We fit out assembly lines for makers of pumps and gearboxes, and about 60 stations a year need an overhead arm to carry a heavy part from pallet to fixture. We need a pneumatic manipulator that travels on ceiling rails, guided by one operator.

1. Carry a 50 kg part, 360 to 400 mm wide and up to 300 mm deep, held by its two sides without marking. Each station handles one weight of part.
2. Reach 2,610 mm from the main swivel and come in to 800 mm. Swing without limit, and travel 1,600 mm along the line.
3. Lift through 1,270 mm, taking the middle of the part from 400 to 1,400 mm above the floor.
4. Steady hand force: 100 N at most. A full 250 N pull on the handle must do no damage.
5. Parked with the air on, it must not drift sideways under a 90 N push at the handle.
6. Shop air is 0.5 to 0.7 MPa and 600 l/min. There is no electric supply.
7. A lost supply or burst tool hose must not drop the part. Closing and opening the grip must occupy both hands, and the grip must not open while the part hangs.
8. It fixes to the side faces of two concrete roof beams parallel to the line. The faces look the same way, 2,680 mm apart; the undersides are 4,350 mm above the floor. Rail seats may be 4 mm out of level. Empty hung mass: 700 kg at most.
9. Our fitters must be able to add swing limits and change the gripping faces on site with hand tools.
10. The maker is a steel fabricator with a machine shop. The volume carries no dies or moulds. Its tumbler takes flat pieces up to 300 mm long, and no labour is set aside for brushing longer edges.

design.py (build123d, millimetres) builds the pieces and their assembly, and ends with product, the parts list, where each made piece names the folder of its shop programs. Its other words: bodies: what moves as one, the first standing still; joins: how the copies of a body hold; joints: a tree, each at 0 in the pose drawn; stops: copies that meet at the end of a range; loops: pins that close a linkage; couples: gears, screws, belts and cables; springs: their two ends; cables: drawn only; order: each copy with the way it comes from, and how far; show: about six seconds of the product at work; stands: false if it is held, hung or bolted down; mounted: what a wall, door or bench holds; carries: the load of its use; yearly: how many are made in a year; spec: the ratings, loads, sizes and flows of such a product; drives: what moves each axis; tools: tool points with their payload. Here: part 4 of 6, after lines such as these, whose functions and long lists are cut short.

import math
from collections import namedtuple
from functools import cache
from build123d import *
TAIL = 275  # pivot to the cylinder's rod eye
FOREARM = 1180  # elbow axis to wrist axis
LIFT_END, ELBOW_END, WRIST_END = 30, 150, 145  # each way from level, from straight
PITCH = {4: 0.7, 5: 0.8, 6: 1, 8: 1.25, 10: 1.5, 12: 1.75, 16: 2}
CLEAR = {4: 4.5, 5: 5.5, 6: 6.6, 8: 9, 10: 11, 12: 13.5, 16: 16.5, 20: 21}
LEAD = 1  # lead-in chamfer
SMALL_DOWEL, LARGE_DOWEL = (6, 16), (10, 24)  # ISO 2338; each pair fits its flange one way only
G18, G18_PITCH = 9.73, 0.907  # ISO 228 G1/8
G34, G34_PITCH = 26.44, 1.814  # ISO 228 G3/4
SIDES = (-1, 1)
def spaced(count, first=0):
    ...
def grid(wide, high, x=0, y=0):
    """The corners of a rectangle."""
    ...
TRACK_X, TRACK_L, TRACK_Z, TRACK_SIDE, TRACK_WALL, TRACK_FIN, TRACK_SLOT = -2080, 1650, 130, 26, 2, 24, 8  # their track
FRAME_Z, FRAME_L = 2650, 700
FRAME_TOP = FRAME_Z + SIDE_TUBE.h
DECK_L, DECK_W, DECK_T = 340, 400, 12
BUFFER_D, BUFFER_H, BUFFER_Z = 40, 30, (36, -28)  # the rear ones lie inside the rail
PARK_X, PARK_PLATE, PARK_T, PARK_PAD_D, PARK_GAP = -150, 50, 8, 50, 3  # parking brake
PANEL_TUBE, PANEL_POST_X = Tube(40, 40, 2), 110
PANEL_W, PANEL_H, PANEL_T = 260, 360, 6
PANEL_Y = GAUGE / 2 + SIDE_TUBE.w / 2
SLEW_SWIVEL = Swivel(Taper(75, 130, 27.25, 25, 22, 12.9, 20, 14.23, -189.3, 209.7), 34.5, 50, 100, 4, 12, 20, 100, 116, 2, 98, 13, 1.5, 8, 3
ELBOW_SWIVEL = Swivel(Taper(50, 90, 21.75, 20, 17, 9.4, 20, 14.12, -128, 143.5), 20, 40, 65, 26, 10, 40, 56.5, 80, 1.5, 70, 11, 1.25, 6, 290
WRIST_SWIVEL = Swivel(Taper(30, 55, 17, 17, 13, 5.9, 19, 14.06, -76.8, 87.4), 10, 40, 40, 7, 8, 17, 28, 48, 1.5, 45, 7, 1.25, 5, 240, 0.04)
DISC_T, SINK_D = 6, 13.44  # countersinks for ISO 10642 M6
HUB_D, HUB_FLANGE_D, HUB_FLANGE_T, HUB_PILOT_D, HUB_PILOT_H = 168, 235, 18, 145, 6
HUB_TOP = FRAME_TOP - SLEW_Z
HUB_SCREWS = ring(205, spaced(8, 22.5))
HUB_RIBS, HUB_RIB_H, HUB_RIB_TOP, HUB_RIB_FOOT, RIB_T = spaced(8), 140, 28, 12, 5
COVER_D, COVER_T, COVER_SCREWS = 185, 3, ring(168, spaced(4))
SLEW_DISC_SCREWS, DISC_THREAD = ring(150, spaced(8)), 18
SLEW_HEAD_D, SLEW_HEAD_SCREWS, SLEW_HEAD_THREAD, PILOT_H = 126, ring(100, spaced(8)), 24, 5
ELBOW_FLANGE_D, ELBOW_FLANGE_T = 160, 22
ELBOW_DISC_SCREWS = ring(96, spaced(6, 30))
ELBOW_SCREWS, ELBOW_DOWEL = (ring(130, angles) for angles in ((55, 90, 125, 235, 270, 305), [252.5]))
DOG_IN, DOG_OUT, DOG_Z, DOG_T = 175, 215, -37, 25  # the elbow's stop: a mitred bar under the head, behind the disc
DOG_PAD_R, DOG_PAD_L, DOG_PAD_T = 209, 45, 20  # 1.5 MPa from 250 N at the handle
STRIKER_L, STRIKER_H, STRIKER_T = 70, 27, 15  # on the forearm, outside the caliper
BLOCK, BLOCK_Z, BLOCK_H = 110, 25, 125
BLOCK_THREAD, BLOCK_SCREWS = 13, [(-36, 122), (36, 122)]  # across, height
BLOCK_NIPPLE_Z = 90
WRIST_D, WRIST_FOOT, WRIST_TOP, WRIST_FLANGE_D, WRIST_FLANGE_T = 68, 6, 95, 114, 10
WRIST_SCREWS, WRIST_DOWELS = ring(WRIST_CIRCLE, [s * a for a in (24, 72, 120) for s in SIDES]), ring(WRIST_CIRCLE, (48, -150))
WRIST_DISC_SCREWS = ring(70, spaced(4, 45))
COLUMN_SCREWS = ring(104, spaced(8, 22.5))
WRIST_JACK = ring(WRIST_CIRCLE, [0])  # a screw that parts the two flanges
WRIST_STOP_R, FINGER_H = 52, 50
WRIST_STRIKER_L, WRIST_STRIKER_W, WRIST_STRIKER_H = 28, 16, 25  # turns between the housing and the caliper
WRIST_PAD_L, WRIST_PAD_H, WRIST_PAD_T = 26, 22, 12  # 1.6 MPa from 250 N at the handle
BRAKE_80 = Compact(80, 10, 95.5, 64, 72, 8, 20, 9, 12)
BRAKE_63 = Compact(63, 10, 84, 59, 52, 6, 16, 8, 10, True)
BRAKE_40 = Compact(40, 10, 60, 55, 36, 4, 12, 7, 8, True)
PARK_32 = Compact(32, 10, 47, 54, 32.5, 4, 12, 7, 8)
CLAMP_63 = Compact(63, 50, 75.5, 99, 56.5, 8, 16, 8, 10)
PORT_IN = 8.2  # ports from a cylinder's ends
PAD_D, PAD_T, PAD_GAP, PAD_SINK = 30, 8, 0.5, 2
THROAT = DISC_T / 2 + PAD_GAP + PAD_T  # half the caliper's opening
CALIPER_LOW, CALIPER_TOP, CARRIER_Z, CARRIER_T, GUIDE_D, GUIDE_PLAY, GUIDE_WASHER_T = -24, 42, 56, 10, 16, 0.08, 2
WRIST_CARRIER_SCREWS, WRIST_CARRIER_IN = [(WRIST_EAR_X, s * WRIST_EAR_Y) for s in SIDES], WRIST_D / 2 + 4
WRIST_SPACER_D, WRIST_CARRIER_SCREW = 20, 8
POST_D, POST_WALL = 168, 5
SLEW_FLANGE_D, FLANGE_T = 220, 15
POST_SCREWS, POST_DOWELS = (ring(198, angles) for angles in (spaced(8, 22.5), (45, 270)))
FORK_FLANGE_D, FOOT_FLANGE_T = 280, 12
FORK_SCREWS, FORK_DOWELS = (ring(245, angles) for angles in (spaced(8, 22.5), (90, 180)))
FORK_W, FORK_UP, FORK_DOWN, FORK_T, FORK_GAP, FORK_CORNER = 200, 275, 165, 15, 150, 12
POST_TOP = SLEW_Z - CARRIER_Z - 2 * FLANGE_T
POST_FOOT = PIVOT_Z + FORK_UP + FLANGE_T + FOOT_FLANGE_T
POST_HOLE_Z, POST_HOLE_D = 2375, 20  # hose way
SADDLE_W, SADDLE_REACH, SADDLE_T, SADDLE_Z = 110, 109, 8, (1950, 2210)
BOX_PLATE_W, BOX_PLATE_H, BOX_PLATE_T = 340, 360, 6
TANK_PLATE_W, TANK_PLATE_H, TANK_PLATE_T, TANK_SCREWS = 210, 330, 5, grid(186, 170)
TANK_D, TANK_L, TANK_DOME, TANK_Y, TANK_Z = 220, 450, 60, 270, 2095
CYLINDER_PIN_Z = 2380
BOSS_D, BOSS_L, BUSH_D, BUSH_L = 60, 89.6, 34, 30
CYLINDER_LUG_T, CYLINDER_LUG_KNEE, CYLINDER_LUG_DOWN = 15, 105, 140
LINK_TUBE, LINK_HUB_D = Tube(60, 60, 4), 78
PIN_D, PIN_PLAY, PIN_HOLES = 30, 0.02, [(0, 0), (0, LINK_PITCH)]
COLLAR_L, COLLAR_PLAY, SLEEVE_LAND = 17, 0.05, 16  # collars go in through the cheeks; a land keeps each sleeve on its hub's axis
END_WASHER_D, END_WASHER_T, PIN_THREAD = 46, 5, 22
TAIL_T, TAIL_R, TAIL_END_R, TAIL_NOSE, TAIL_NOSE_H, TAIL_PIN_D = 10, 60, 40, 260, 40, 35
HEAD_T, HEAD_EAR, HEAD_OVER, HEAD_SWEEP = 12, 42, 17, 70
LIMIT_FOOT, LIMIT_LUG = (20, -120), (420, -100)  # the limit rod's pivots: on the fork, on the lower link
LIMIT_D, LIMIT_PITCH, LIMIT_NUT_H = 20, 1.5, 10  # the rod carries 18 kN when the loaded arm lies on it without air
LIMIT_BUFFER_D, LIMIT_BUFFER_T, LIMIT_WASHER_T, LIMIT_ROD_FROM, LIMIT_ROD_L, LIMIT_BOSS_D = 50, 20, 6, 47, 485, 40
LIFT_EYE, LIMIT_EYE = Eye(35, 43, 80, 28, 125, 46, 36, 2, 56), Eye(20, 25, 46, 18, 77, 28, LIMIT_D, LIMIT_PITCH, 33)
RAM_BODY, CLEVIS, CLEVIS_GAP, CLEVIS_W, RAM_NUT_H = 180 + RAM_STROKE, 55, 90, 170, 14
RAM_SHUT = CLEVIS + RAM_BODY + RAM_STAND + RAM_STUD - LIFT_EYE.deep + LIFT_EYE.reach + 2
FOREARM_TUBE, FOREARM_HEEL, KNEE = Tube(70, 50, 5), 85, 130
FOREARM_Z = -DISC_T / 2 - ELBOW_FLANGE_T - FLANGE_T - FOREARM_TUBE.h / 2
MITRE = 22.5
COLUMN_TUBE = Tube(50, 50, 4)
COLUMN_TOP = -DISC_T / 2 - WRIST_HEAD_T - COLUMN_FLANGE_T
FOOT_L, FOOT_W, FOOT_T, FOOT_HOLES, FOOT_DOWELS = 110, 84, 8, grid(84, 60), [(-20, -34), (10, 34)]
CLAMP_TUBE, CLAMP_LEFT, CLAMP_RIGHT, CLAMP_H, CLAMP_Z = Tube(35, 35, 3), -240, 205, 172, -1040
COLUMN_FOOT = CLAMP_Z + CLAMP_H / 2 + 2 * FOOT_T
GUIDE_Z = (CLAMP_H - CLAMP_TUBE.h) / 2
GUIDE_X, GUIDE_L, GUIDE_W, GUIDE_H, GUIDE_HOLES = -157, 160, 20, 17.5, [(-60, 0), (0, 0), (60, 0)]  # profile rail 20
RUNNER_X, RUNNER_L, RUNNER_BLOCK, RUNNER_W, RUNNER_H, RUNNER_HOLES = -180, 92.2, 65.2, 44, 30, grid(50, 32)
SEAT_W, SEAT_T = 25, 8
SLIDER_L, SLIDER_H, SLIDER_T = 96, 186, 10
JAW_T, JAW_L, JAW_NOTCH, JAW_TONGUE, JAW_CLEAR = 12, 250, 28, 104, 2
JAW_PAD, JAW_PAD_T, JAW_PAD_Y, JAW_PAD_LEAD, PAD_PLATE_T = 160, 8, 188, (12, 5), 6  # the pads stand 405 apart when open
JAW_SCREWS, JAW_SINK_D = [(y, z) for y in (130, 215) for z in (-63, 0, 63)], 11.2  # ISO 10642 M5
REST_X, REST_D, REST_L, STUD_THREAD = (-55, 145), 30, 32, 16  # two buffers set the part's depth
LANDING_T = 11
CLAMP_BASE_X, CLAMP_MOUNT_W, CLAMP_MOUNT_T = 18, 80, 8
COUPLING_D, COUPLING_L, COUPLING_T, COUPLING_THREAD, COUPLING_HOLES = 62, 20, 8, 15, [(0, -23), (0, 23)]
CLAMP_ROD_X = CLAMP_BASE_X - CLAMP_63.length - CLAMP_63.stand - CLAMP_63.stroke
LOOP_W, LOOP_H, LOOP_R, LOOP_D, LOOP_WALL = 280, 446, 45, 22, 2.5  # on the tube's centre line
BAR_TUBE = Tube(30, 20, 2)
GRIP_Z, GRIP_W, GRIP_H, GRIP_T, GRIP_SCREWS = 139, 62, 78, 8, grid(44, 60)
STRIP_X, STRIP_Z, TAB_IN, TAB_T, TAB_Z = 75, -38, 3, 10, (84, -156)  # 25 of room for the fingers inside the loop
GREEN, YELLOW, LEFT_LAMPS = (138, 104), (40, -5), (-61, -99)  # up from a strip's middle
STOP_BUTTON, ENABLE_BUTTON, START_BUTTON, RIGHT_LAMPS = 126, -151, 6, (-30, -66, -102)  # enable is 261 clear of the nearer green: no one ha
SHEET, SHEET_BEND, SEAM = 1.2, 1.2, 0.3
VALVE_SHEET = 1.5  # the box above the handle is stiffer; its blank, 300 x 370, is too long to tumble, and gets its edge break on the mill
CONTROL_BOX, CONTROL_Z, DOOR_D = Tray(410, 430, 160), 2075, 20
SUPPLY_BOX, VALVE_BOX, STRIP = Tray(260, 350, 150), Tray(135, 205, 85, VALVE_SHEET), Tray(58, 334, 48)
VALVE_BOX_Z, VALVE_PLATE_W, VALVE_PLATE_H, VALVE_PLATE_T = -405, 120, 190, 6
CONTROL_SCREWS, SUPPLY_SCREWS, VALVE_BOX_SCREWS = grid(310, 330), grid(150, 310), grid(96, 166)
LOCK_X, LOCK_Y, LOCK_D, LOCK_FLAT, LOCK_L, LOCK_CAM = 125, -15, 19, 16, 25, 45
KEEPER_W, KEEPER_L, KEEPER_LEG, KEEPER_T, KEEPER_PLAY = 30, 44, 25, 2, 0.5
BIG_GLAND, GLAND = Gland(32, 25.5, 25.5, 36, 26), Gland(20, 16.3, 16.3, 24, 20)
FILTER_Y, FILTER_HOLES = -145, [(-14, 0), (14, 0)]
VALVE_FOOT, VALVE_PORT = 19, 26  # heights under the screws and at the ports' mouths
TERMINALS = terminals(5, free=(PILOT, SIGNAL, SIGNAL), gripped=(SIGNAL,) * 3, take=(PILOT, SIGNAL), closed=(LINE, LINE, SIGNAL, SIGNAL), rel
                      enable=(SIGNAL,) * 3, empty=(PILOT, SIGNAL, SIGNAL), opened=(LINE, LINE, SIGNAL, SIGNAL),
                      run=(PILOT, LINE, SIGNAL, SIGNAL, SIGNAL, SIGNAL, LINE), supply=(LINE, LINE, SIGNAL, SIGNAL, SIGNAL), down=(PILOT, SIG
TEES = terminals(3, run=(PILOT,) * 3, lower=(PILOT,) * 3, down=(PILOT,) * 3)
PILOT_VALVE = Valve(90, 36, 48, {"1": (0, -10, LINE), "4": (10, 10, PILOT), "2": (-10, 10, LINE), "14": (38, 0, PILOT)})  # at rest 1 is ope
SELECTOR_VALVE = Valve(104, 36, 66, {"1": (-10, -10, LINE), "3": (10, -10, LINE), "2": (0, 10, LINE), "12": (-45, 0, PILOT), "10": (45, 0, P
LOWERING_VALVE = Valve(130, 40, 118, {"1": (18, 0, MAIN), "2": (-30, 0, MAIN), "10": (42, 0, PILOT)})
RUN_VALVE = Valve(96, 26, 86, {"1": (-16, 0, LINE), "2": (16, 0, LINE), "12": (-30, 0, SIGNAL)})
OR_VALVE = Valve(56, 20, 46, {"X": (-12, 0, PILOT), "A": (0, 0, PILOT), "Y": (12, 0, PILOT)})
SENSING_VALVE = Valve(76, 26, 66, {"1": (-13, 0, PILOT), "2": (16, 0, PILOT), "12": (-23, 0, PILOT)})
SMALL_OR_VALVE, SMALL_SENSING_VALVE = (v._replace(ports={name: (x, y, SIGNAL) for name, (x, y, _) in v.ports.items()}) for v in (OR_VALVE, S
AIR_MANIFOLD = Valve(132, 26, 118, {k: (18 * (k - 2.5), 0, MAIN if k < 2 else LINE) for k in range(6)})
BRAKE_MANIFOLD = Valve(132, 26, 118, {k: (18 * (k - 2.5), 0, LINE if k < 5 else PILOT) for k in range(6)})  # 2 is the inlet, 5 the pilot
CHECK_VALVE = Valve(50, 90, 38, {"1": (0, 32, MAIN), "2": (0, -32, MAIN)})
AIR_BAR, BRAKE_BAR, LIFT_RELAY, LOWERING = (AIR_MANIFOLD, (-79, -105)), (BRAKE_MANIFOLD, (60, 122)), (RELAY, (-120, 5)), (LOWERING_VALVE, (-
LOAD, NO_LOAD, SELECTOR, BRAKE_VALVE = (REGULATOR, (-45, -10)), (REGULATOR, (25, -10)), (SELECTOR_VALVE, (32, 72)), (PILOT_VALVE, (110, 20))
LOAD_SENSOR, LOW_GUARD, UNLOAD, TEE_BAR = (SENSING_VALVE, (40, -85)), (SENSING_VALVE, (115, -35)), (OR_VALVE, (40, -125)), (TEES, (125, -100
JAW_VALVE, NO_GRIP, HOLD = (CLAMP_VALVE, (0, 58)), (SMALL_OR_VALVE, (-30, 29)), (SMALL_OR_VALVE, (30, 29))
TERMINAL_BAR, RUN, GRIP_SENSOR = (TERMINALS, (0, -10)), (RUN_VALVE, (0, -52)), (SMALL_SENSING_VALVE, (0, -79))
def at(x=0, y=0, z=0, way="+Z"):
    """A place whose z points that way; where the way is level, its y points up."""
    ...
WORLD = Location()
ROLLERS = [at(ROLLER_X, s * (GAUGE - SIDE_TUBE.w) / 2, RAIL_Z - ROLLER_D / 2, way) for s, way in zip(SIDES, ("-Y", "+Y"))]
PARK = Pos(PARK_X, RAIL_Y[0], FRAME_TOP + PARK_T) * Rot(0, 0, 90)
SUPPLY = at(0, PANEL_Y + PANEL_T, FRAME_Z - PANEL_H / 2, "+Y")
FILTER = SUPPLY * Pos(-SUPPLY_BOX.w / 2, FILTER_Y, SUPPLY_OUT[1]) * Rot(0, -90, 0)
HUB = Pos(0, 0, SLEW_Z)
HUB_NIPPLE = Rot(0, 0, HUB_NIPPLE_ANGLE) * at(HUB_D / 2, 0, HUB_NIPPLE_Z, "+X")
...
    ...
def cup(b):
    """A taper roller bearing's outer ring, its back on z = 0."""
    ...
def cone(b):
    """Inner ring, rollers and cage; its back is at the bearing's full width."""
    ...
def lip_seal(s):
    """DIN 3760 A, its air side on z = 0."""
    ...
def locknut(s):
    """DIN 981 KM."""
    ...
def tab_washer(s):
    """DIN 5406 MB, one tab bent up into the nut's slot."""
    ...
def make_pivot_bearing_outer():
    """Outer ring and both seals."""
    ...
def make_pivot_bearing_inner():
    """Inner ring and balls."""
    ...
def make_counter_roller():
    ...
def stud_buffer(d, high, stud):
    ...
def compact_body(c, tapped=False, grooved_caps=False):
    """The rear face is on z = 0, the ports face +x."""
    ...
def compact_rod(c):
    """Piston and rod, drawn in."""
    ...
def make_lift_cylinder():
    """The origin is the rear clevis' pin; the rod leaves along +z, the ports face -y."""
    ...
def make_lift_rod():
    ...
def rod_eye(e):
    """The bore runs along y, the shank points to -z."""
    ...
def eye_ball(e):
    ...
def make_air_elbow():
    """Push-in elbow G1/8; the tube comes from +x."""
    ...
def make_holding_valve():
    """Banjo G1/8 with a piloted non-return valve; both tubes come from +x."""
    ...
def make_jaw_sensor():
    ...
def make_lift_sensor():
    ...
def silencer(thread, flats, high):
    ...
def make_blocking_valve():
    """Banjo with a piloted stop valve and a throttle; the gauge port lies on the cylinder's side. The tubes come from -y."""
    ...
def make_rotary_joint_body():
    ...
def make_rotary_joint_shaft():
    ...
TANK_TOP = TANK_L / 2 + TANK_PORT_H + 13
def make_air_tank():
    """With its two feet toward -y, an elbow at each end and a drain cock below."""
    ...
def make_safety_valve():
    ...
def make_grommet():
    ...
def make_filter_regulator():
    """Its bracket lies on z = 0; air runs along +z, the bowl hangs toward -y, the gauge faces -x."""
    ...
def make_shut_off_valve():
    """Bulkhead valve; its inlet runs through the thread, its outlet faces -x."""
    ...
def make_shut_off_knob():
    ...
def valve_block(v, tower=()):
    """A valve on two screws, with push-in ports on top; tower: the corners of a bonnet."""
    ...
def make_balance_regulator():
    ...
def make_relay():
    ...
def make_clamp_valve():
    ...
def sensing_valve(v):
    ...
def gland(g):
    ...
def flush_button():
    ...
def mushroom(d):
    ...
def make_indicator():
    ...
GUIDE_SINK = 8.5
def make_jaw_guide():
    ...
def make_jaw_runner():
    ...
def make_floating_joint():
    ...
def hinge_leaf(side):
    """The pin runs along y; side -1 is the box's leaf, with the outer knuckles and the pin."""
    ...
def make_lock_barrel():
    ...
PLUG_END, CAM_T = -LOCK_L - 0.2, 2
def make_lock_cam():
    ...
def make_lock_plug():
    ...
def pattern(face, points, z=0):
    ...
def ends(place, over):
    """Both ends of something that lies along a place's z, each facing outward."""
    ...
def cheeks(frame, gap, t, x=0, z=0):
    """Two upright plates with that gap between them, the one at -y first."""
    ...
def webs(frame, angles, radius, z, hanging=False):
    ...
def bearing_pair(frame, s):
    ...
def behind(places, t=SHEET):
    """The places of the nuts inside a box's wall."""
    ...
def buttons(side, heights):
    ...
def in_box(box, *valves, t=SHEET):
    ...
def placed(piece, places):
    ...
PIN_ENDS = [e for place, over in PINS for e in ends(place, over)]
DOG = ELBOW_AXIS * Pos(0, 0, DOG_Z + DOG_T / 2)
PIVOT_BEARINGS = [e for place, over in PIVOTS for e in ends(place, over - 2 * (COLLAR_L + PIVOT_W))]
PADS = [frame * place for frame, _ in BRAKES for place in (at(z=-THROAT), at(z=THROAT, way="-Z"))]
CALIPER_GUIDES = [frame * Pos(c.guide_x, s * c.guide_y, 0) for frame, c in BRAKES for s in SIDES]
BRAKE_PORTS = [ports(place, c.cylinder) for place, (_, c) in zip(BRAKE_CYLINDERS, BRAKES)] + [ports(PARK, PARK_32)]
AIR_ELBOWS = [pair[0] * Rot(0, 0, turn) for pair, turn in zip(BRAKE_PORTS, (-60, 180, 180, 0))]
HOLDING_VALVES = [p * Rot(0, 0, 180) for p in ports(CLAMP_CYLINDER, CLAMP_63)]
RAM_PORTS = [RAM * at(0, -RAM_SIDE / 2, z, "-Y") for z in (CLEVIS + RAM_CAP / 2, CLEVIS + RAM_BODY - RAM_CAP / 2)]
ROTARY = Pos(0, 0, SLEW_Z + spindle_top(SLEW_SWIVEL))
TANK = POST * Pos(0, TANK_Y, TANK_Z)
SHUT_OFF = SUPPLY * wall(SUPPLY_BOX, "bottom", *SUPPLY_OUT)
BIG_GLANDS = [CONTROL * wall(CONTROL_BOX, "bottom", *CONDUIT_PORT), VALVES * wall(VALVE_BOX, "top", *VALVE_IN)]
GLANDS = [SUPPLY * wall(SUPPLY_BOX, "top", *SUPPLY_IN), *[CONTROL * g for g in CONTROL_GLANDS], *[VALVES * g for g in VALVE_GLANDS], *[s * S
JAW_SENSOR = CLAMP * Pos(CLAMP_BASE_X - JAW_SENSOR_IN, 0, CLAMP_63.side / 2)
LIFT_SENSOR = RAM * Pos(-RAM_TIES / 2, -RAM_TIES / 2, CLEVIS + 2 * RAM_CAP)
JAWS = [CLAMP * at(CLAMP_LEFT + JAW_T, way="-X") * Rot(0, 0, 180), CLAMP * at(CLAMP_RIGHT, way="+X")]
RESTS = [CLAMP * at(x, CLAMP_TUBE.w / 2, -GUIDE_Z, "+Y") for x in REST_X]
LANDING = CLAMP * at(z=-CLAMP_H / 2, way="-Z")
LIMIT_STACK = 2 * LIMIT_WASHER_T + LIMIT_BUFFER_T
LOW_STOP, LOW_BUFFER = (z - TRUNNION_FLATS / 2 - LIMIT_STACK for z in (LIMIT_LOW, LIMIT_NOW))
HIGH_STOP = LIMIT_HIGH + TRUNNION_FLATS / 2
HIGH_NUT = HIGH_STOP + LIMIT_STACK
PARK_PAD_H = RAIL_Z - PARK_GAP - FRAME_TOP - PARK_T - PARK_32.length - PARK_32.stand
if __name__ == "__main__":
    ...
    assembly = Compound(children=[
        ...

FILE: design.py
        *placed(make_counter_roller(), ROLLERS),  # Counter roller
        *placed(shoulder_screw(20, 60, 16, 22, 30, 14), ROLLERS),  # Roller axle
        PARK * Pos(0, 0, -PARK_T) * make_parking_plate(),  # Parking plate-1
        PARK * compact_body(PARK_32),  # Parking cylinder-1
        PARK * compact_rod(PARK_32),  # Parking rod-1
        PARK * Pos(0, 0, PARK_32.length + PARK_32.stand) * stud_buffer(PARK_PAD_D, PARK_PAD_H, 8),  # Parking pad-1
        *placed(cap_screw(4, 60), pattern(PARK, grid(PARK_32.holes, PARK_32.holes), PARK_32.length)),  # Parking screw
        *placed(make_panel_post(), [Pos(s * PANEL_POST_X, PANEL_Y - PANEL_TUBE.h / 2, FRAME_Z - PANEL_H) for s in SIDES]),  # Panel post
        SUPPLY * Pos(0, 0, -PANEL_T) * make_panel(),  # Panel-1
        SUPPLY * make_supply_box(),  # Supply box-1
        SUPPLY * at(z=SUPPLY_BOX.depth, way="-Z") * make_supply_lid(),  # Supply lid-1
        SUPPLY * Pos(0, 0, SHEET) * valve_block(CHECK_VALVE),  # Non-return valve-1
        FILTER * make_filter_regulator(),  # Filter regulator-1
        *placed(hex_bolt(6, 12), pattern(FILTER, FILTER_HOLES, 3)),  # Filter bolt
        *placed(stiff_nut(6), behind(pattern(FILTER, FILTER_HOLES))),  # Filter nut
        SHUT_OFF * make_shut_off_valve(),  # Shut-off valve-1
        SHUT_OFF * make_shut_off_knob(),  # Shut-off knob-1

        HUB * make_slew_hub(),  # Slew hub-1
        *placed(make_hub_rib(), webs(HUB, HUB_RIBS, HUB_D / 2, HUB_TOP - HUB_FLANGE_T, hanging=True)),  # Hub rib
        *placed(cap_screw(12, 30), pattern(HUB * at(z=HUB_TOP - HUB_FLANGE_T, way="-Z"), HUB_SCREWS)),  # Hub screw
        *placed(make_grease_nipple(), [HUB * HUB_NIPPLE, ELBOW_AXIS * at(-BLOCK / 2, 0, BLOCK_NIPPLE_Z, "-X")]),  # Grease nipple
        *placed(cup(SLEW_SWIVEL.bearing), bearing_pair(HUB, SLEW_SWIVEL)),  # Slew cup
        *placed(cone(SLEW_SWIVEL.bearing), bearing_pair(HUB, SLEW_SWIVEL)),  # Slew cone
        HUB * Pos(0, 0, SLEW_SWIVEL.seal_z) * lip_seal(SLEW_SWIVEL),  # Slew seal-1
        SPINDLE * make_slew_spindle(),  # Slew spindle-1
        SPINDLE * Pos(0, 0, SLEW_SWIVEL.seat + SLEW_SWIVEL.bearing.b) * make_slew_spacer(),  # Slew spacer-1
        SPINDLE * Pos(0, 0, cone_top(SLEW_SWIVEL)) * tab_washer(SLEW_SWIVEL),  # Slew tab washer-1
        SPINDLE * Pos(0, 0, cone_top(SLEW_SWIVEL) + SLEW_SWIVEL.washer_t) * locknut(SLEW_SWIVEL),  # Slew locknut-1
        HUB * Pos(0, 0, -DISC_T / 2) * make_slew_disc(),  # Slew disc-1
        *placed(cap_screw(8, 20), pattern(HUB * at(z=-DISC_T / 2, way="-Z"), SLEW_DISC_SCREWS)),  # Slew disc screw
        ROTARY * make_rotary_joint_body(),  # Rotary joint body-1
        ROTARY * POST * make_rotary_joint_shaft(),  # Rotary joint shaft-1
        Pos(0, 0, FRAME_TOP + DECK_T) * make_hub_cover(),  # Hub cover-1
        *placed(cap_screw(6, 12), pattern(WORLD, COVER_SCREWS, FRAME_TOP + DECK_T + COVER_T)),  # Cover screw
        SPINDLE * Pos(0, 0, -CARRIER_Z - FLANGE_T) * make_slew_flange(),  # Slew flange-1
        *placed(cap_screw(12, 35), pattern(SPINDLE * at(z=-CARRIER_Z - FLANGE_T, way="-Z"), SLEW_HEAD_SCREWS)),  # Spindle screw

        SLEW_BRAKE * make_slew_caliper(),  # Slew caliper-1
        ELBOW_BRAKE * make_elbow_caliper(),  # Elbow caliper-1
        WRIST_BRAKE * make_wrist_caliper(),  # Wrist caliper-1
        SLEW_BRAKE * Pos(0, 0, THROAT) * make_large_shoe(),  # Large shoe-1
        ELBOW_BRAKE * Pos(0, 0, THROAT) * make_middle_shoe(),  # Middle shoe-1
        WRIST_BRAKE * Pos(0, 0, THROAT) * make_small_shoe(),  # Small shoe-1
        *placed(turned((CLEAR[5], 0), (PAD_D, 0), (PAD_D, PAD_T), (11.2, PAD_T), (11.2, PAD_T - PAD_SINK), (CLEAR[5], PAD_T - PAD_SINK - 2.85)), PADS),  # Brake pad
        *placed(sunk_screw(5, 16), [p * Pos(0, 0, PAD_T - PAD_SINK) for p in PADS]),  # Pad screw
        BRAKE_CYLINDERS[0] * compact_body(BRAKE_80),  # Slew brake cylinder-1
        BRAKE_CYLINDERS[0] * compact_rod(BRAKE_80),  # Slew brake rod-1
        *placed(cap_screw(8, 75), pattern(SLEW_BRAKE, grid(BRAKE_80.holes, BRAKE_80.holes), CALIPER_TOP + BRAKE_80.length)),  # Slew brake screw
        BRAKE_CYLINDERS[1] * compact_body(BRAKE_63),  # Elbow brake cylinder-1
        BRAKE_CYLINDERS[1] * compact_rod(BRAKE_63),  # Elbow brake rod-1
        *placed(cap_screw(6, 70), pattern(ELBOW_BRAKE, grid(BRAKE_63.holes, BRAKE_63.holes), CALIPER_TOP + BRAKE_63.length)),  # Elbow brake screw
        BRAKE_CYLINDERS[2] * compact_body(BRAKE_40),  # Wrist brake cylinder-1
        BRAKE_CYLINDERS[2] * compact_rod(BRAKE_40),  # Wrist brake rod-1
        *placed(cap_screw(4, 65), pattern(WRIST_BRAKE, grid(BRAKE_40.holes, BRAKE_40.holes), CALIPER_TOP + BRAKE_40.length)),  # Wrist brake screw
        *placed(make_caliper_guide(), [g * Pos(0, 0, CALIPER_LOW) for g in CALIPER_GUIDES]),  # Caliper guide
        *placed(flange(24, 8.4, GUIDE_WASHER_T), [g * at(z=CALIPER_LOW, way="-Z") for g in CALIPER_GUIDES]),  # Caliper washer
        *placed(cap_screw(8, 90), [g * at(z=CALIPER_LOW - GUIDE_WASHER_T, way="-Z") for g in CALIPER_GUIDES]),  # Caliper screw
        *placed(make_caliper_spring(), [g * Pos(0, 0, CALIPER_TOP) for g in CALIPER_GUIDES]),  # Caliper spring
        *placed(make_air_elbow(), AIR_ELBOWS),  # Air elbow
        *placed(silencer(G18, 13, 8), [pair[1] for pair in BRAKE_PORTS]),  # Breather

        POST * Pos(0, 0, POST_FOOT) * make_post_tube(),  # Post tube-1
        POST * Pos(0, 0, POST_TOP) * make_post_flange(),  # Post flange-1
        POST * Pos(0, 0, POST_FOOT - FOOT_FLANGE_T) * make_post_foot(),  # Post foot-1
        *placed(cap_screw(10, 30), pattern(POST * at(z=POST_TOP, way="-Z"), POST_SCREWS)),  # Post screw
        *placed(make_saddle(), [POST * Rot(0, 0, turn) * Pos(0, 0, z) for turn in (180, 0) for z in SADDLE_Z]),  # Saddle
        CONTROL * Pos(0, 0, -BOX_PLATE_T) * make_control_plate(),  # Control plate-1
        POST * at(0, SADDLE_REACH, TANK_Z, "+Y") * make_tank_plate(),  # Tank plate-1
        TANK * make_air_tank(),  # Air tank-1
        TANK * Pos(0, 0, TANK_TOP) * make_safety_valve(),  # Safety valve-1
        *placed(make_grommet(), ends(POST * at(z=POST_HOLE_Z, way="+Y"), POST_D)),  # Grommet
        *placed(cap_screw(8, 16), pattern(POST * at(0, SADDLE_REACH, TANK_Z, "-Y"), TANK_SCREWS)),  # Tank screw
        POST * at(-TAIL, CYLINDER_LUG_T / 2, CYLINDER_PIN_Z, "-Y") * make_cylinder_lug(),  # Cylinder lug-1
        CYLINDER_PIVOT * Pos(0, 0, -BOSS_L / 2) * make_cylinder_boss(),  # Cylinder boss-1
        *placed(flange(BUSH_D + 0.04, PIN_D + 0.04, BUSH_L), ends(CYLINDER_PIVOT, BOSS_L - 2 * BUSH_L - 2 * LEAD)),  # Boss bush
        FORK * Pos(0, 0, FORK_UP) * make_fork_flange(),  # Fork flange-1
        *placed(make_fork_cheek(), cheeks(FORK, FORK_GAP, FORK_T)),  # Fork cheek
        *placed(cap_screw(10, 30), pattern(FORK * at(z=FORK_UP, way="-Z"), FORK_SCREWS)),  # Fork screw
        *placed(dowel(*LARGE_DOWEL), [p for z, points in ((POST_TOP + FLANGE_T, POST_DOWELS), (POST_FOOT - FOOT_FLANGE_T, FORK_DOWELS))
                                      for p in pattern(POST, points, z - LARGE_DOWEL[1] / 2)]),  # Post dowel

        CONTROL * make_control_box(),  # Control box-1
        CONTROL * at(z=CONTROL_BOX.depth + DOOR_D, way="-Z") * make_control_door(),  # Control door-1
        *placed(hinge_leaf(-1), HINGES),  # Hinge box leaf
        *placed(hinge_leaf(1), HINGES),  # Hinge door leaf
        LOCK * make_lock_barrel(),  # Lock barrel-1
        LOCK * make_lock_plug(),  # Lock plug-1
        LOCK * make_lock_cam(),  # Lock cam-1
        LOCK * at(z=PLUG_END - CAM_T, way="-Z") * cap_screw(6, 10),  # Cam screw-1
        behind([LOCK])[0] * plain_nut(LOCK_D, 22, 3),  # Lock nut-1
        LOCK * at(CONTROL_BOX.w / 2 - SHEET - LOCK_X, 0, PLUG_END + KEEPER_PLAY + KEEPER_T, "-Z") * make_lock_keeper(),  # Lock keeper-1
        *placed(valve_block(AIR_MANIFOLD), in_box(CONTROL, AIR_BAR)),  # Air manifold
        *placed(valve_block(BRAKE_MANIFOLD), in_box(CONTROL, BRAKE_BAR)),  # Brake manifold
        *placed(make_balance_regulator(), in_box(CONTROL, LOAD, NO_LOAD)),  # Balance regulator
        *placed(make_relay(), in_box(CONTROL, LIFT_RELAY)),  # Air relay
        *placed(valve_block(SELECTOR_VALVE), in_box(CONTROL, SELECTOR)),  # Selector valve
        *placed(valve_block(PILOT_VALVE), in_box(CONTROL, BRAKE_VALVE)),  # Pilot valve
        *placed(valve_block(LOWERING_VALVE), in_box(CONTROL, LOWERING)),  # Lowering valve
        *placed(sensing_valve(SENSING_VALVE), in_box(CONTROL, LOAD_SENSOR, LOW_GUARD)),  # Sensing valve
        *placed(valve_block(OR_VALVE), in_box(CONTROL, UNLOAD)),  # Shuttle valve
        *placed(valve_block(TEES), in_box(CONTROL, TEE_BAR)),  # Tube tees
        *placed(make_clamp_valve(), in_box(VALVES, JAW_VALVE, t=VALVE_SHEET)),  # Clamp valve
        *placed(valve_block(SMALL_OR_VALVE), in_box(VALVES, NO_GRIP, HOLD, t=VALVE_SHEET)),  # Logic valve
        *placed(valve_block(TERMINALS), in_box(VALVES, TERMINAL_BAR, t=VALVE_SHEET)),  # Tube terminals
        *placed(sensing_valve(RUN_VALVE), in_box(VALVES, RUN, t=VALVE_SHEET)),  # Run valve
        *placed(sensing_valve(SMALL_SENSING_VALVE), in_box(VALVES, GRIP_SENSOR, t=VALVE_SHEET)),  # Grip valve
        *placed(cap_screw(4, 25), [p for box, holes, t in ((SUPPLY, SUPPLY_VALVES, SHEET), (CONTROL, CONTROL_VALVES, SHEET), (VALVES, TOOL_VALVES, VALVE_SHEET))
                                   for p in pattern(box, holes, t + VALVE_FOOT)]),  # Valve screw
        *placed(cap_screw(6, 8), [p for box, holes, t in ((SUPPLY, SUPPLY_SCREWS, SHEET), (CONTROL, CONTROL_SCREWS, SHEET), (VALVES, VALVE_BOX_SCREWS, VALVE_SHEET))
                                  for p in pattern(box, holes, t)]),  # Box screw
        *placed(make_lid_screw(), [box * p for box, size in ((SUPPLY, SUPPLY_BOX), (VALVES, VALVE_BOX), (STRIPS[0], STRIP), (STRIPS[1], STRIP)) for p in lid_screws(size)]),  # Lid screw
        *placed(gland(BIG_GLAND), BIG_GLANDS),  # Conduit gland
        *placed(plain_nut(BIG_GLAND.thread, 36, 4), behind(BIG_GLANDS[:1]) + behind(BIG_GLANDS[1:], VALVE_SHEET)),  # Conduit gland nut
        *placed(gland(GLAND), GLANDS),  # Gland
        *placed(plain_nut(GLAND.thread, 24, 3), behind(GLANDS[:4]) + behind(GLANDS[4:7], VALVE_SHEET) + behind(GLANDS[7:] + [SHUT_OFF])),  # Gland nut

        *placed(make_link_tube(), [link * at(way="+X") for link in (LOWER, UPPER)]),  # Link tube
        *placed(make_fork_hub(), [p for p, _ in PIVOTS[:2]]),  # Fork hub
        *placed(make_head_hub(), [p for p, _ in PIVOTS[2:]]),  # Head hub
        *placed(make_tail_plate(), cheeks(LOWER, LINK_TUBE.w, TAIL_T)),  # Tail plate
        *placed(make_pivot_bearing_outer(), PIVOT_BEARINGS),  # Pivot bearing outer
        *placed(make_pivot_bearing_inner(), PIVOT_BEARINGS),  # Pivot bearing inner
        *placed(make_fork_sleeve(), [p for p, _ in PIVOTS[:2]]),  # Fork sleeve
        *placed(make_head_sleeve(), [p for p, _ in PIVOTS[2:]]),  # Head sleeve
        *placed(make_pivot_collar(), [e for p, over in PIVOTS for e in ends(p, over - 2 * COLLAR_L)]),  # Pivot collar
        *placed(make_pivot_ring(), ends(CYLINDER_PIVOT, CLEVIS_W)),  # Pivot ring
        *placed(make_fork_pin(), [p for p, _ in PIVOTS[:2]] + [CYLINDER_PIVOT]),  # Fork pin
        *placed(make_head_pin(), [p for p, _ in PIVOTS[2:]]),  # Head pin
        TAIL_PIVOT * make_tail_pin(),  # Tail pin-1
        *placed(make_tail_ring(), ends(TAIL_PIVOT, LIFT_EYE.wide)),  # Tail ring
        *placed(make_end_washer(), PIN_ENDS),  # End washer
        *placed(cap_screw(10, 20), [e * Pos(0, 0, END_WASHER_T) for e in PIN_ENDS]),  # Pin screw
        RAM * make_lift_cylinder(),  # Lift cylinder-1
        RAM * Pos(0, 0, RAM_OUT) * make_lift_rod(),  # Lift rod-1
        RAM * Pos(0, 0, RAM_SHUT + RAM_OUT) * rod_eye(LIFT_EYE),  # Lift eye-1
        TAIL_PIVOT * eye_ball(LIFT_EYE),  # Lift eye ball-1
        RAM * Pos(0, 0, RAM_SHUT + RAM_OUT - LIFT_EYE.reach - RAM_NUT_H) * plain_nut(LIFT_EYE.thread, 55, RAM_NUT_H),  # Lift rod nut-1
        RAM_PORTS[0] * make_blocking_valve(),  # Blocking valve-1
        RAM_PORTS[1] * silencer(G34, 32, 20),  # Lift breather-1
        LIFT_SENSOR * make_lift_sensor(),  # Lift sensor-1
        *placed(make_limit_lug(), cheeks(LOWER, LINK_TUBE.w, TAIL_T, *LIMIT_LUG)),  # Limit lug
        LIMIT * at(z=LIMIT_NOW, way="+Y") * make_limit_trunnion(),  # Limit trunnion-1
        LIMIT * at(way="-Z") * rod_eye(LIMIT_EYE),  # Limit eye-1
        FOOT_PIVOT * eye_ball(LIMIT_EYE),  # Limit eye ball-1
        *placed(make_limit_boss(), ends(FOOT_PIVOT, LIMIT_EYE.wide)),  # Limit boss
        FOOT_PIVOT * make_limit_pin(),  # Limit pin-1
        LIMIT * at(z=LIMIT_ROD_FROM, way="-Z") * make_limit_rod(),  # Limit rod-1
        LIMIT * Pos(0, 0, HIGH_STOP + LIMIT_WASHER_T) * make_limit_buffer(),  # Limit buffer-1
        LIMIT * Pos(0, 0, LOW_BUFFER + LIMIT_WASHER_T) * make_trunnion_buffer(),  # Trunnion buffer-1
        *placed(make_limit_washer(), [LIMIT * Pos(0, 0, z + step) for z in (HIGH_STOP, LOW_BUFFER) for step in (0, LIMIT_STACK - LIMIT_WASHER_T)]),  # Limit washer
        *placed(plain_nut(LIMIT_D, 30, LIMIT_NUT_H), [LIMIT * Pos(0, 0, z) for z in (LIMIT_EYE.reach, LOW_STOP - 2 * LIMIT_NUT_H, LOW_STOP - LIMIT_NUT_H,
                                                                                   HIGH_NUT, HIGH_NUT + LIMIT_NUT_H)]),  # Limit nut

        *placed(make_head_cheek(), cheeks(HEAD, BLOCK, HEAD_T)),  # Head cheek
        ELBOW_AXIS * make_elbow_block(),  # Elbow block-1
        DOG * at(-(DOG_IN + DOG_OUT) / 2, way="-Y") * Rot(0, 0, 90) * make_stop_bar(),  # Stop bar-1
        *placed(make_dog_pad(), [DOG * Rot(0, 0, s * ELBOW_END) * at(DOG_PAD_R, s * STRIKER_T / 2, 0, way) for s, way in zip(SIDES, ("-Y", "+Y"))]),  # Dog pad
        *placed(cup(ELBOW_SWIVEL.bearing), bearing_pair(ELBOW_AXIS, ELBOW_SWIVEL)),  # Elbow cup
        *placed(cone(ELBOW_SWIVEL.bearing), bearing_pair(ELBOW_AXIS, ELBOW_SWIVEL)),  # Elbow cone
        ELBOW_AXIS * Pos(0, 0, ELBOW_SWIVEL.seal_z) * lip_seal(ELBOW_SWIVEL),  # Elbow seal-1
        FORE * make_elbow_spindle(),  # Elbow spindle-1
        FORE * Pos(0, 0, ELBOW_SWIVEL.seat + ELBOW_SWIVEL.bearing.b) * make_elbow_spacer(),  # Elbow spacer-1
        FORE * Pos(0, 0, cone_top(ELBOW_SWIVEL)) * tab_washer(ELBOW_SWIVEL),  # Elbow tab washer-1
        FORE * Pos(0, 0, cone_top(ELBOW_SWIVEL) + ELBOW_SWIVEL.washer_t) * locknut(ELBOW_SWIVEL),  # Elbow locknut-1
        ELBOW_AXIS * Pos(0, 0, BLOCK_Z + BLOCK_H) * make_elbow_cap(),  # Elbow cap-1
        FORE * Pos(0, 0, -DISC_T / 2) * make_elbow_disc(),  # Elbow disc-1
        *placed(sunk_screw(6, 16), pattern(FORE, ELBOW_DISC_SCREWS, DISC_T / 2)),  # Elbow disc screw
        ELBOW_AXIS * Pos(0, 0, CARRIER_Z) * make_elbow_carrier(),  # Elbow carrier-1
        ELBOW_AXIS * at(BLOCK / 2, 0, HEEL_Z, "+X") * make_carrier_heel(),  # Carrier heel-1
        *placed(cap_screw(10, 20), pattern(ELBOW_AXIS * at(BLOCK / 2 + CARRIER_T, way="+X"), BLOCK_SCREWS)),  # Elbow carrier screw

        FORE * Pos(0, 0, FOREARM_Z + FOREARM_TUBE.h / 2) * make_forearm_flange(),  # Forearm flange-1
        *placed(cap_screw(10, 35), pattern(FORE * at(z=FOREARM_Z + FOREARM_TUBE.h / 2, way="-Z"), ELBOW_SCREWS)),  # Forearm screw
        FORE * at(-FOREARM_HEEL, 0, FOREARM_Z, "+X") * make_forearm_tube(),  # Forearm tube-1
        FORE * at(-FOREARM_HEEL, 0, FOREARM_Z, "-X") * make_forearm_cap(),  # Forearm cap-1

        FORE * at(DOG_PAD_R + (STRIKER_L - DOG_PAD_L) / 2, STRIKER_T / 2, FOREARM_Z + (FOREARM_TUBE.h + STRIKER_H) / 2, "-Y") * make_elbow_striker(),  # Elbow striker-1
        FORE * at(-FOREARM_HEEL, 0, FOREARM_Z, "+X") * HEEL_HOLE * cap_screw(10, 16),  # Heel screw-1
        FORE * at(FOREARM - KNEE, 0, FOREARM_Z, "+X") * Rot(2 * MITRE, 0, 0) * make_forearm_knee(),  # Forearm knee-1
        FORE * at(FOREARM, 0, FOREARM_Z - KNEE, "+X") * Rot(4 * MITRE, 0, 0) * make_forearm_leg(),  # Forearm leg-1
        WRIST_AXIS * Pos(0, 0, WRIST_TOP) * make_leg_flange(),  # Leg flange-1
        *placed(make_leg_gusset(), [w for angles, across in (((0, 180), FOREARM_TUBE.h), ((90, 270), FOREARM_TUBE.w))
                                    for w in webs(WRIST_AXIS, angles, across / 2, WRIST_TOP + WRIST_FLANGE_T)]),  # Leg gusset
        WRIST_AXIS * make_wrist_housing(),  # Wrist housing-1
        *placed(cap_screw(6, 20), pattern(WRIST_AXIS, WRIST_SCREWS, WRIST_TOP + WRIST_FLANGE_T)),  # Wrist screw
        WRIST_AXIS * at(*WRIST_JACK[0], WRIST_TOP - 36, "-Z") * cap_screw(6, 35),  # Jack screw-1
        *placed(cup(WRIST_SWIVEL.bearing), bearing_pair(WRIST_AXIS, WRIST_SWIVEL)),  # Wrist cup
        *placed(cone(WRIST_SWIVEL.bearing), bearing_pair(WRIST_AXIS, WRIST_SWIVEL)),  # Wrist cone
        WRIST_AXIS * Pos(0, 0, WRIST_SWIVEL.seal_z) * lip_seal(WRIST_SWIVEL),  # Wrist seal-1
        TOOL * make_wrist_spindle(),  # Wrist spindle-1
        TOOL * Pos(0, 0, WRIST_SWIVEL.seat + WRIST_SWIVEL.bearing.b) * make_wrist_spacer(),  # Wrist spacer-1
        TOOL * Pos(0, 0, cone_top(WRIST_SWIVEL)) * tab_washer(WRIST_SWIVEL),  # Wrist tab washer-1
        TOOL * Pos(0, 0, cone_top(WRIST_SWIVEL) + WRIST_SWIVEL.washer_t) * locknut(WRIST_SWIVEL),  # Wrist locknut-1
        TOOL * Pos(0, 0, -DISC_T / 2) * make_wrist_disc(),  # Wrist disc-1
        *placed(sunk_screw(6, 16), pattern(TOOL, WRIST_DISC_SCREWS, DISC_T / 2)),  # Wrist disc screw
        TOOL * Pos(-WRIST_STOP_R, 0, DISC_T / 2) * make_wrist_striker(),  # Wrist striker-1
        TOOL * Pos(-WRIST_STOP_R, 0, DISC_T / 2 + WRIST_STRIKER_H) * cap_screw(8, 45),  # Wrist stop screw-1
        WRIST_AXIS * Pos(0, 0, CARRIER_Z) * make_wrist_carrier(),  # Wrist carrier-1
        *placed(make_carrier_spacer(), pattern(WRIST_AXIS, WRIST_CARRIER_SCREWS, CARRIER_Z + CARRIER_T)),  # Carrier spacer
        *placed(cap_screw(WRIST_CARRIER_SCREW, 50), pattern(WRIST_AXIS, WRIST_CARRIER_SCREWS, WRIST_TOP + WRIST_FLANGE_T)),  # Wrist carrier screw
        WRIST_AXIS * Pos(0, 0, CARRIER_Z - FINGER_H) * make_stop_finger(),  # Stop finger-1
        *placed(make_wrist_pad(), [WRIST_AXIS * Rot(0, 0, s * WRIST_END) * at(WRIST_STOP_R, s * WRIST_STRIKER_W / 2, CARRIER_Z - FINGER_H + WRIST_PAD_H / 2, way)
                                   for s, way in zip(SIDES, ("-Y", "+Y"))]),  # Wrist pad

        TOOL * Pos(0, 0, COLUMN_TOP) * make_column_flange(),  # Column flange-1
        *placed(cap_screw(8, 25), pattern(TOOL * at(z=COLUMN_TOP, way="-Z"), COLUMN_SCREWS)),  # Column screw
        TOOL * Pos(0, 0, COLUMN_FOOT) * make_column_tube(),  # Column tube-1
        *placed(make_column_rib(), webs(TOOL, spaced(4), COLUMN_TUBE.w / 2, COLUMN_TOP, hanging=True)),  # Column rib
        TOOL * Pos(0, 0, COLUMN_FOOT - FOOT_T) * make_column_foot(),  # Column foot-1
        CLAMP * Pos(0, 0, CLAMP_H / 2) * make_clamp_plate(),  # Clamp plate-1
        *placed(cap_screw(8, 20), pattern(TOOL, FOOT_HOLES, COLUMN_FOOT)),  # Foot screw
        *placed(dowel(*SMALL_DOWEL), [p for frame, z, points in ((FORE, -DISC_T / 2 - ELBOW_FLANGE_T, ELBOW_DOWEL), (WRIST_AXIS, WRIST_TOP, WRIST_DOWELS),
                                                                 (TOOL, COLUMN_FOOT - FOOT_T, FOOT_DOWELS))
                                      for p in pattern(frame, points, z - SMALL_DOWEL[1] / 2)]),  # Flange dowel
        VALVES * Pos(0, 0, -VALVE_PLATE_T) * make_valve_plate(),  # Valve plate-1
        VALVES * make_valve_box(),  # Valve box-1
        VALVES * at(z=VALVE_BOX.depth, way="-Z") * make_valve_lid(),  # Valve lid-1
        TOOL * at(0, -COLUMN_TUBE.h / 2, STAND_END.Z, "-Y") * make_handle_stand(),  # Handle stand-1
        HANDLE * at(0, BAR_TUBE.h / 2, GRIP_Z, "+Y") * make_handle_seat(),  # Handle seat-1
        HANDLE * at(0, -BAR_TUBE.h / 2, GRIP_Z, "-Y") * make_handle_clamp(),  # Handle clamp-1
        *placed(cap_screw(6, 35), pattern(HANDLE * at(0, -BAR_TUBE.h / 2, GRIP_Z, "-Y"), GRIP_SCREWS, GRIP_T)),  # Handle screw
        *placed(make_handle_bow(), [HANDLE * at(way=way) for way in ("+Y", "-Y")]),  # Handle bow
        HANDLE * Pos(0, 0, -LOOP_H / 2) * make_handle_bar(),  # Handle bar-1
        *placed(make_strip_tab(), [HANDLE * Pos(0, 0, z - TAB_T / 2) for z in TAB_Z]),  # Strip tab
        STRIPS[0] * make_left_strip(),  # Left strip-1
        STRIPS[1] * make_right_strip(),  # Right strip-1
        *placed(make_strip_lid(), [s * at(z=STRIP.depth, way="-Z") for s in STRIPS]),  # Strip lid
        *placed(flush_button(), buttons(0, GREEN)),  # Green button
        buttons(0, YELLOW)[0] * flush_button(),  # Load button-1
        buttons(0, YELLOW)[1] * flush_button(),  # Yellow button-1
        buttons(1, [STOP_BUTTON])[0] * mushroom(30),  # Stop button-1
        buttons(1, [ENABLE_BUTTON])[0] * mushroom(40),  # Enable button-1
        buttons(1, [START_BUTTON])[0] * flush_button(),  # Start button-1
        *placed(make_indicator(), buttons(0, LEFT_LAMPS) + buttons(1, RIGHT_LAMPS)),  # Indicator
        *placed(plain_nut(22, 26, 2.5), behind(buttons(0, STRIP_BUTTONS[0]) + buttons(1, STRIP_BUTTONS[1]))),  # Button nut

        CLAMP * at(CLAMP_LEFT + CLAMP_TUBE.h / 2, 0, GUIDE_Z, "+X") * make_clamp_beam(),  # Clamp beam-1
        CLAMP * at(CLAMP_RIGHT - CLAMP_TUBE.h / 2, 0, -GUIDE_Z, "+X") * Rot(180, 0, 0) * make_clamp_beam(),  # Clamp beam-2
        CLAMP * at(CLAMP_LEFT + CLAMP_TUBE.h / 2, 0, -GUIDE_Z, "+X") * Rot(270, 0, 0) * make_clamp_end(),  # Clamp end-1
        CLAMP * at(CLAMP_RIGHT - CLAMP_TUBE.h / 2, 0, GUIDE_Z, "+X") * Rot(90, 0, 0) * make_clamp_end(),  # Clamp end-2
        *placed(make_guide_seat(), [g * Pos(0, 0, -SEAT_T) for g in GUIDES]),  # Guide seat
        *placed(make_jaw_guide(), GUIDES),  # Jaw guide
        *placed(cap_screw(5, 16), [p for g in GUIDES for p in pattern(g, GUIDE_HOLES, GUIDE_H - GUIDE_SINK)]),  # Guide screw
        *placed(make_jaw_runner(), RUNNERS),  # Jaw runner
        *placed(cap_screw(5, 16), [p for r in RUNNERS for p in pattern(r, RUNNER_HOLES, RUNNER_H + SLIDER_T)]),  # Runner screw
        CLAMP * at(RUNNER_X, SLIDER_Y, 0, "+Y") * make_jaw_slider(),  # Jaw slider-1
        JAWS[0] * make_jaw(),  # Jaw-1
        JAWS[1] * make_fixed_jaw(),  # Fixed jaw-1
        *placed(make_pad_plate(), [j * Pos(JAW_PAD_Y, 0, -PAD_PLATE_T) for j in JAWS]),  # Pad plate
        *placed(sunk_screw(5, 16), [p for j in JAWS for p in pattern(j, JAW_SCREWS, JAW_T)]),  # Jaw screw
        *placed(make_jaw_pad(), [j * Pos(JAW_PAD_Y, 0, -PAD_PLATE_T) * Rot(-90, 0, 0) for j in JAWS]),  # Jaw pad
        *placed(make_rest_post(), RESTS),  # Rest post
        *placed(stud_buffer(BUFFER_D, BUFFER_H, 8), [r * Pos(0, 0, REST_L) for r in RESTS]),  # Rest buffer
        CLAMP * Pos(CLAMP_ROD_X - COUPLING_L, 0, 0) * make_pull_lug(),  # Pull lug-1
        CLAMP * at(CLAMP_ROD_X - COUPLING_L, way="+X") * make_floating_joint(),  # Floating joint-1
        *placed(hex_bolt(6, 20), pattern(CLAMP * at(CLAMP_ROD_X - COUPLING_L, way="+X"), COUPLING_HOLES, COUPLING_T)),  # Floating joint bolt
        CLAMP * at(CLAMP_BASE_X, way="+X") * make_clamp_mount(),  # Clamp mount-1
        CLAMP_CYLINDER * compact_body(CLAMP_63, tapped=True, grooved_caps=True),  # Clamp cylinder-1
        CLAMP_CYLINDER * Pos(0, 0, CLAMP_63.stroke) * compact_rod(CLAMP_63),  # Clamp rod-1
        *placed(cap_screw(8, 20), pattern(CLAMP * at(CLAMP_BASE_X, way="+X"), grid(CLAMP_63.holes, CLAMP_63.holes), CLAMP_MOUNT_T)),  # Clamp cylinder screw
        *placed(make_holding_valve(), HOLDING_VALVES),  # Holding valve
        JAW_SENSOR * make_jaw_sensor(),  # Jaw sensor-1
        LANDING * make_landing_boss(),  # Landing boss-1
        LANDING * Pos(0, 0, LANDING_T) * stud_buffer(PARK_PAD_D, PARK_PAD_H, 8),  # Landing foot-1
    ])


# ================================================================ the product
YELLOW_PAINT, DARK_PAINT, GREY_PAINT, ZINC = "#e2a812 paint", "#27343a paint", "#c4c8bf paint", "zinc steel"
S235, S355, DC01, CRMO, FREE = "mild steel S235", "structural steel S355", "steel DC01", "alloy steel 42CrMo4", "free-cutting steel 11SMnPb30"


def made(material, finish, *names, **more):
    return {name: {"folder": name.lower().replace(" ", "_"), "material": material, "finish": finish, **more} for name in names}


def standard(size, *names, finish="blackened steel"):
    return {name: {"bought": size, "finish": finish} for name in names}


def bought(what, material, finish, grams, *threads):
    return {"bought": what, "material": material, "finish": finish, "grams": grams, **({"threads": list(threads)} if threads else {})}


def thread(male, d, pitch, start, end):
    """From start to end: points, or heights on the z axis."""
    start, end = ([0, 0, p] if isinstance(p, (int, float)) else list(p) for p in (start, end))
    return {"male": male, "d": d, "pitch": pitch, "from": start, "to": end}


def compact_unit(name, c, kind, grams, *threads):
    what = f"compact air cylinder {c.bore} x {c.stroke}, {kind}, inside thread M{c.thread}"
    top = c.length + c.stand
    port_threads = [thread(False, G18, G18_PITCH, (c.side / 2, 0, z), (c.side / 2 - 7.5, 0, z)) for z in (PORT_IN, c.length - PORT_IN)]
    return {f"{name} cylinder": bought(what, "aluminium", "aluminium", grams[0], *port_threads, *threads),
            f"{name} rod": bought(what, "stainless steel", "stainless steel", grams[1], thread(False, c.thread, PITCH[c.thread], top, top - 15))}


def swivel_parts(name, s, number, size, grams):
    b = s.bearing
    what = f"taper roller bearing {number}, {b.bore} x {b.od} x {b.t}"
    return {f"{name} cup": bought(what, "bearing steel 100Cr6", "ground steel", grams[0]),
            f"{name} cone": bought(what, "bearing steel 100Cr6", "ground steel", grams[1]),
            f"{name} seal": bought(f"rotary shaft seal {s.journal} x {b.od} x {s.seal_w}, type A, nbr", "rubber", "black rubber", grams[2]),
            f"{name} locknut": bought(f"locknut KM{size}, DIN 981", "steel", "blackened steel", grams[3], thread(False, b.bore, s.pitch, 0, s.nut_h)),
            f"{name} tab washer": bought(f"tab washer MB{size}, DIN 5406", "steel", ZINC, grams[4])}


CARRIAGE_UNIT = "rail carriage 600 kg down and 400 kg up, polyamide wheels on ball bearings, guide and uplift rollers, floating eye"
FESTOON_UNIT = f"festoon track {TRACK_SIDE} x {TRACK_SIDE}, {TRACK_L} long, with end stops and four carriers with swivelling hose clamps"
LIFT_UNIT = "ISO 15552 air cylinder 160 x 300, low friction, rear clevis, 10050 N at 5 bar"
ROTARY_UNIT, SHUT_OFF_UNIT = "rotary air joint, two passages, M36 x 1.5, push-in fittings, 10 bar", "lock-out air shut-off valve 3/2, bulkhead M20, 10 bar"
LOCK_UNIT, HINGE_UNIT = "quarter-turn cam lock 19 x 25, cam 45", "weld-on butt hinge 40 x 34"
PIVOT_UNIT = "double-row deep-groove ball bearing 4206, 30 x 62 x 20, sealed both sides, clearance C3"
EYE_UNIT = "rod end ISO 12240-4, inside thread M20 x 1.5, bore 20"
BUTTON_THREAD = thread(True, 22, 1, 0, -10)

PIECES = {
    **made(S235, DARK_PAINT, "Bracket upright", "Bracket stub", "Bracket sill", "Bracket tie", "Bracket gusset", "Anchor plate", "Cross beam", "Hanger plate",
           "Hanger cheek", "Beam foot", "Rail end plate", "End stop", "Conduit stay"),
    **made("aluminium 6063-T6", "anodised aluminium", "Rail"),
    **made("aluminium 6061-T6", "anodised aluminium", "Slew caliper", "Elbow caliper", "Wrist caliper"),
    **made("aluminium 6061-T6", "black paint", "Elbow cap"),
    **made(S235, YELLOW_PAINT, "Frame cap", "Carriage lug", "Roller arm", "Roller cheek", "Parking plate", "Panel post", "Panel", "Hub rib", "Hub cover", "Saddle",
           "Control plate", "Tank plate", "Limit lug", "End washer", "Stop bar", "Forearm cap", "Leg gusset", "Column rib", "Column foot", "Valve plate",
           "Handle stand", "Handle seat", "Handle clamp", "Handle bow", "Handle bar", "Strip tab", "Guide seat", "Clamp mount", "Pull lug", "Clamp plate",
           "Rest post", "Landing boss", "Elbow striker"),
    **made(S355, YELLOW_PAINT, "Side tube", "Mid tube", "End tube", "Deck", "Slew hub", "Slew flange", "Post tube", "Post flange", "Post foot", "Cylinder lug",
           "Cylinder boss", "Fork flange", "Fork cheek", "Link tube", "Fork hub", "Head hub", "Tail plate", "Head cheek", "Elbow block", "Forearm flange", "Forearm tube",
           "Forearm knee", "Forearm leg", "Leg flange", "Wrist housing", "Column flange", "Column tube", "Clamp beam", "Clamp end", "Jaw", "Jaw slider", "Limit boss",
           "Fixed jaw"),
    **made(S235, ZINC, "Stop backing", "Slew disc", "Elbow disc", "Wrist disc", "Elbow carrier", "Carrier heel", "Wrist carrier", "Stop finger", "Carrier spacer", "Rail spacer",
           "Bumper bar", "Levelling shim", "Pad plate", "Wrist striker"),
    **made(S355, "blackened steel", "Slew spacer", "Elbow spacer", "Wrist spacer", "Fork sleeve", "Head sleeve", "Pivot ring", "Tail ring", "Limit washer", "Pivot collar"),
    **made(CRMO, "blackened steel", "Fork pin", "Head pin", "Tail pin", "Limit pin", "Limit trunnion", "Caliper guide"),
    **made(CRMO, YELLOW_PAINT, "Slew spindle", "Elbow spindle", "Wrist spindle"),
    **made(FREE, ZINC, "Large shoe", "Middle shoe", "Small shoe"),
    **made(DC01, GREY_PAINT, "Supply box", "Supply lid", "Control box", "Control door", "Lock keeper", "Valve box", "Valve lid"),
    **made(DC01, YELLOW_PAINT, "Left strip", "Right strip", "Strip lid"),
    **made("rubber NBR", "black rubber", "Jaw pad", "Limit buffer", "Dog pad", "Wrist pad"),
    **made("spring steel", "steel", "Caliper spring"),

    **standard("ISO4017 M6x12", "Filter bolt", finish=ZINC), **standard("ISO4017 M6x20", "Floating joint bolt", finish=ZINC),
    **standard("ISO4017 M12x30", "Beam bolt"), **standard("ISO4017 M12x80", "End stop bolt"), **standard("ISO4017 M12x120", "Rail bolt"),
    **standard("ISO4017 M16x60", "Carriage bolt", finish=ZINC), **standard("ISO7089 M12", "Beam washer"),
    **standard("ISO2338 6x16", "Flange dowel", finish="ground steel"), **standard("ISO2338 10x24", "Post dowel", finish="ground steel"),
    **standard("ISO4032 M12", "Anchor nut"), **standard("ISO4035 M20x1.5", "Limit nut"),
    **standard("ISO10511 M4", "Clip nut", finish=ZINC), **standard("ISO7040 M6", "Filter nut", finish=ZINC),
    **standard("ISO7040 M12", "Rail nut"), **standard("ISO7040 M16", "Carriage nut", finish=ZINC),
    **standard("ISO4762 M4x10", "Clip screw", "Stay screw"), **standard("ISO4762 M4x25", "Valve screw", "Twin clamp screw"),
    **standard("ISO4762 M4x60", "Parking screw"), **standard("ISO4762 M4x65", "Wrist brake screw"), **standard("ISO4762 M5x16", "Guide screw", "Runner screw"),
    **standard("ISO4762 M6x8", "Box screw"), **standard("ISO4762 M6x10", "Cam screw"), **standard("ISO4762 M6x12", "Cover screw"),
    **standard("ISO4762 M6x16", "End plate screw"), **standard("ISO4762 M6x20", "Wrist screw"), **standard("ISO4762 M6x35", "Handle screw", "Jack screw"),
    **standard("ISO4762 M8x50", "Wrist carrier screw"), **standard("ISO4762 M6x70", "Elbow brake screw"), **standard("ISO4762 M8x75", "Slew brake screw"),
    **standard("ISO4762 M8x16", "Tank screw"), **standard("ISO4762 M8x45", "Wrist stop screw"), **standard("ISO4762 M8x20", "Slew disc screw", "Clamp cylinder screw", "Foot screw"),
    **standard("ISO4762 M8x25", "Column screw"), **standard("ISO4762 M8x90", "Caliper screw"),
    **standard("ISO4762 M10x20", "Pin screw", "Elbow carrier screw"), **standard("ISO4762 M10x16", "Heel screw"), **standard("ISO4762 M10x30", "Post screw", "Fork screw"),
    **standard("ISO4762 M10x35", "Forearm screw"), **standard("ISO4762 M12x30", "Hub screw"), **standard("ISO4762 M12x35", "Spindle screw"),
    **standard("ISO10642 M5x16", "Pad screw", "Jaw screw"), **standard("ISO10642 M6x16", "Elbow disc screw", "Wrist disc screw"),
    **standard("TAPPING 3.5x9.5", "Lid screw", finish=ZINC),

    **swivel_parts("Slew", SLEW_SWIVEL, 30215, 15, (450, 900, 150, 360, 36)),
    **swivel_parts("Elbow", ELBOW_SWIVEL, 30210, 10, (178, 362, 65, 150, 16)),
    **swivel_parts("Wrist", WRIST_SWIVEL, 32006, 6, (56, 114, 20, 43, 8)),
    **compact_unit("Slew brake", BRAKE_80, "spring return", (1240, 140)),
    **compact_unit("Elbow brake", BRAKE_63, "round body, spring return", (700, 75)),
    **compact_unit("Wrist brake", BRAKE_40, "round body, spring return", (340, 45)),
    **compact_unit("Parking", PARK_32, "spring return", (250, 40)),
    **compact_unit("Clamp", CLAMP_63, "double acting", (927, 137), *[thread(False, 8, 1.25, (x, y, 0), (x, y, 16)) for x, y in grid(CLAMP_63.holes, CLAMP_63.holes)]),
    "Limit rod": bought(f"threaded rod M20 x 1.5, class 8.8, {LIMIT_ROD_L} long", "steel 8.8", ZINC, 1090, thread(True, LIMIT_D, LIMIT_PITCH, 0, -LIMIT_ROD_L)),
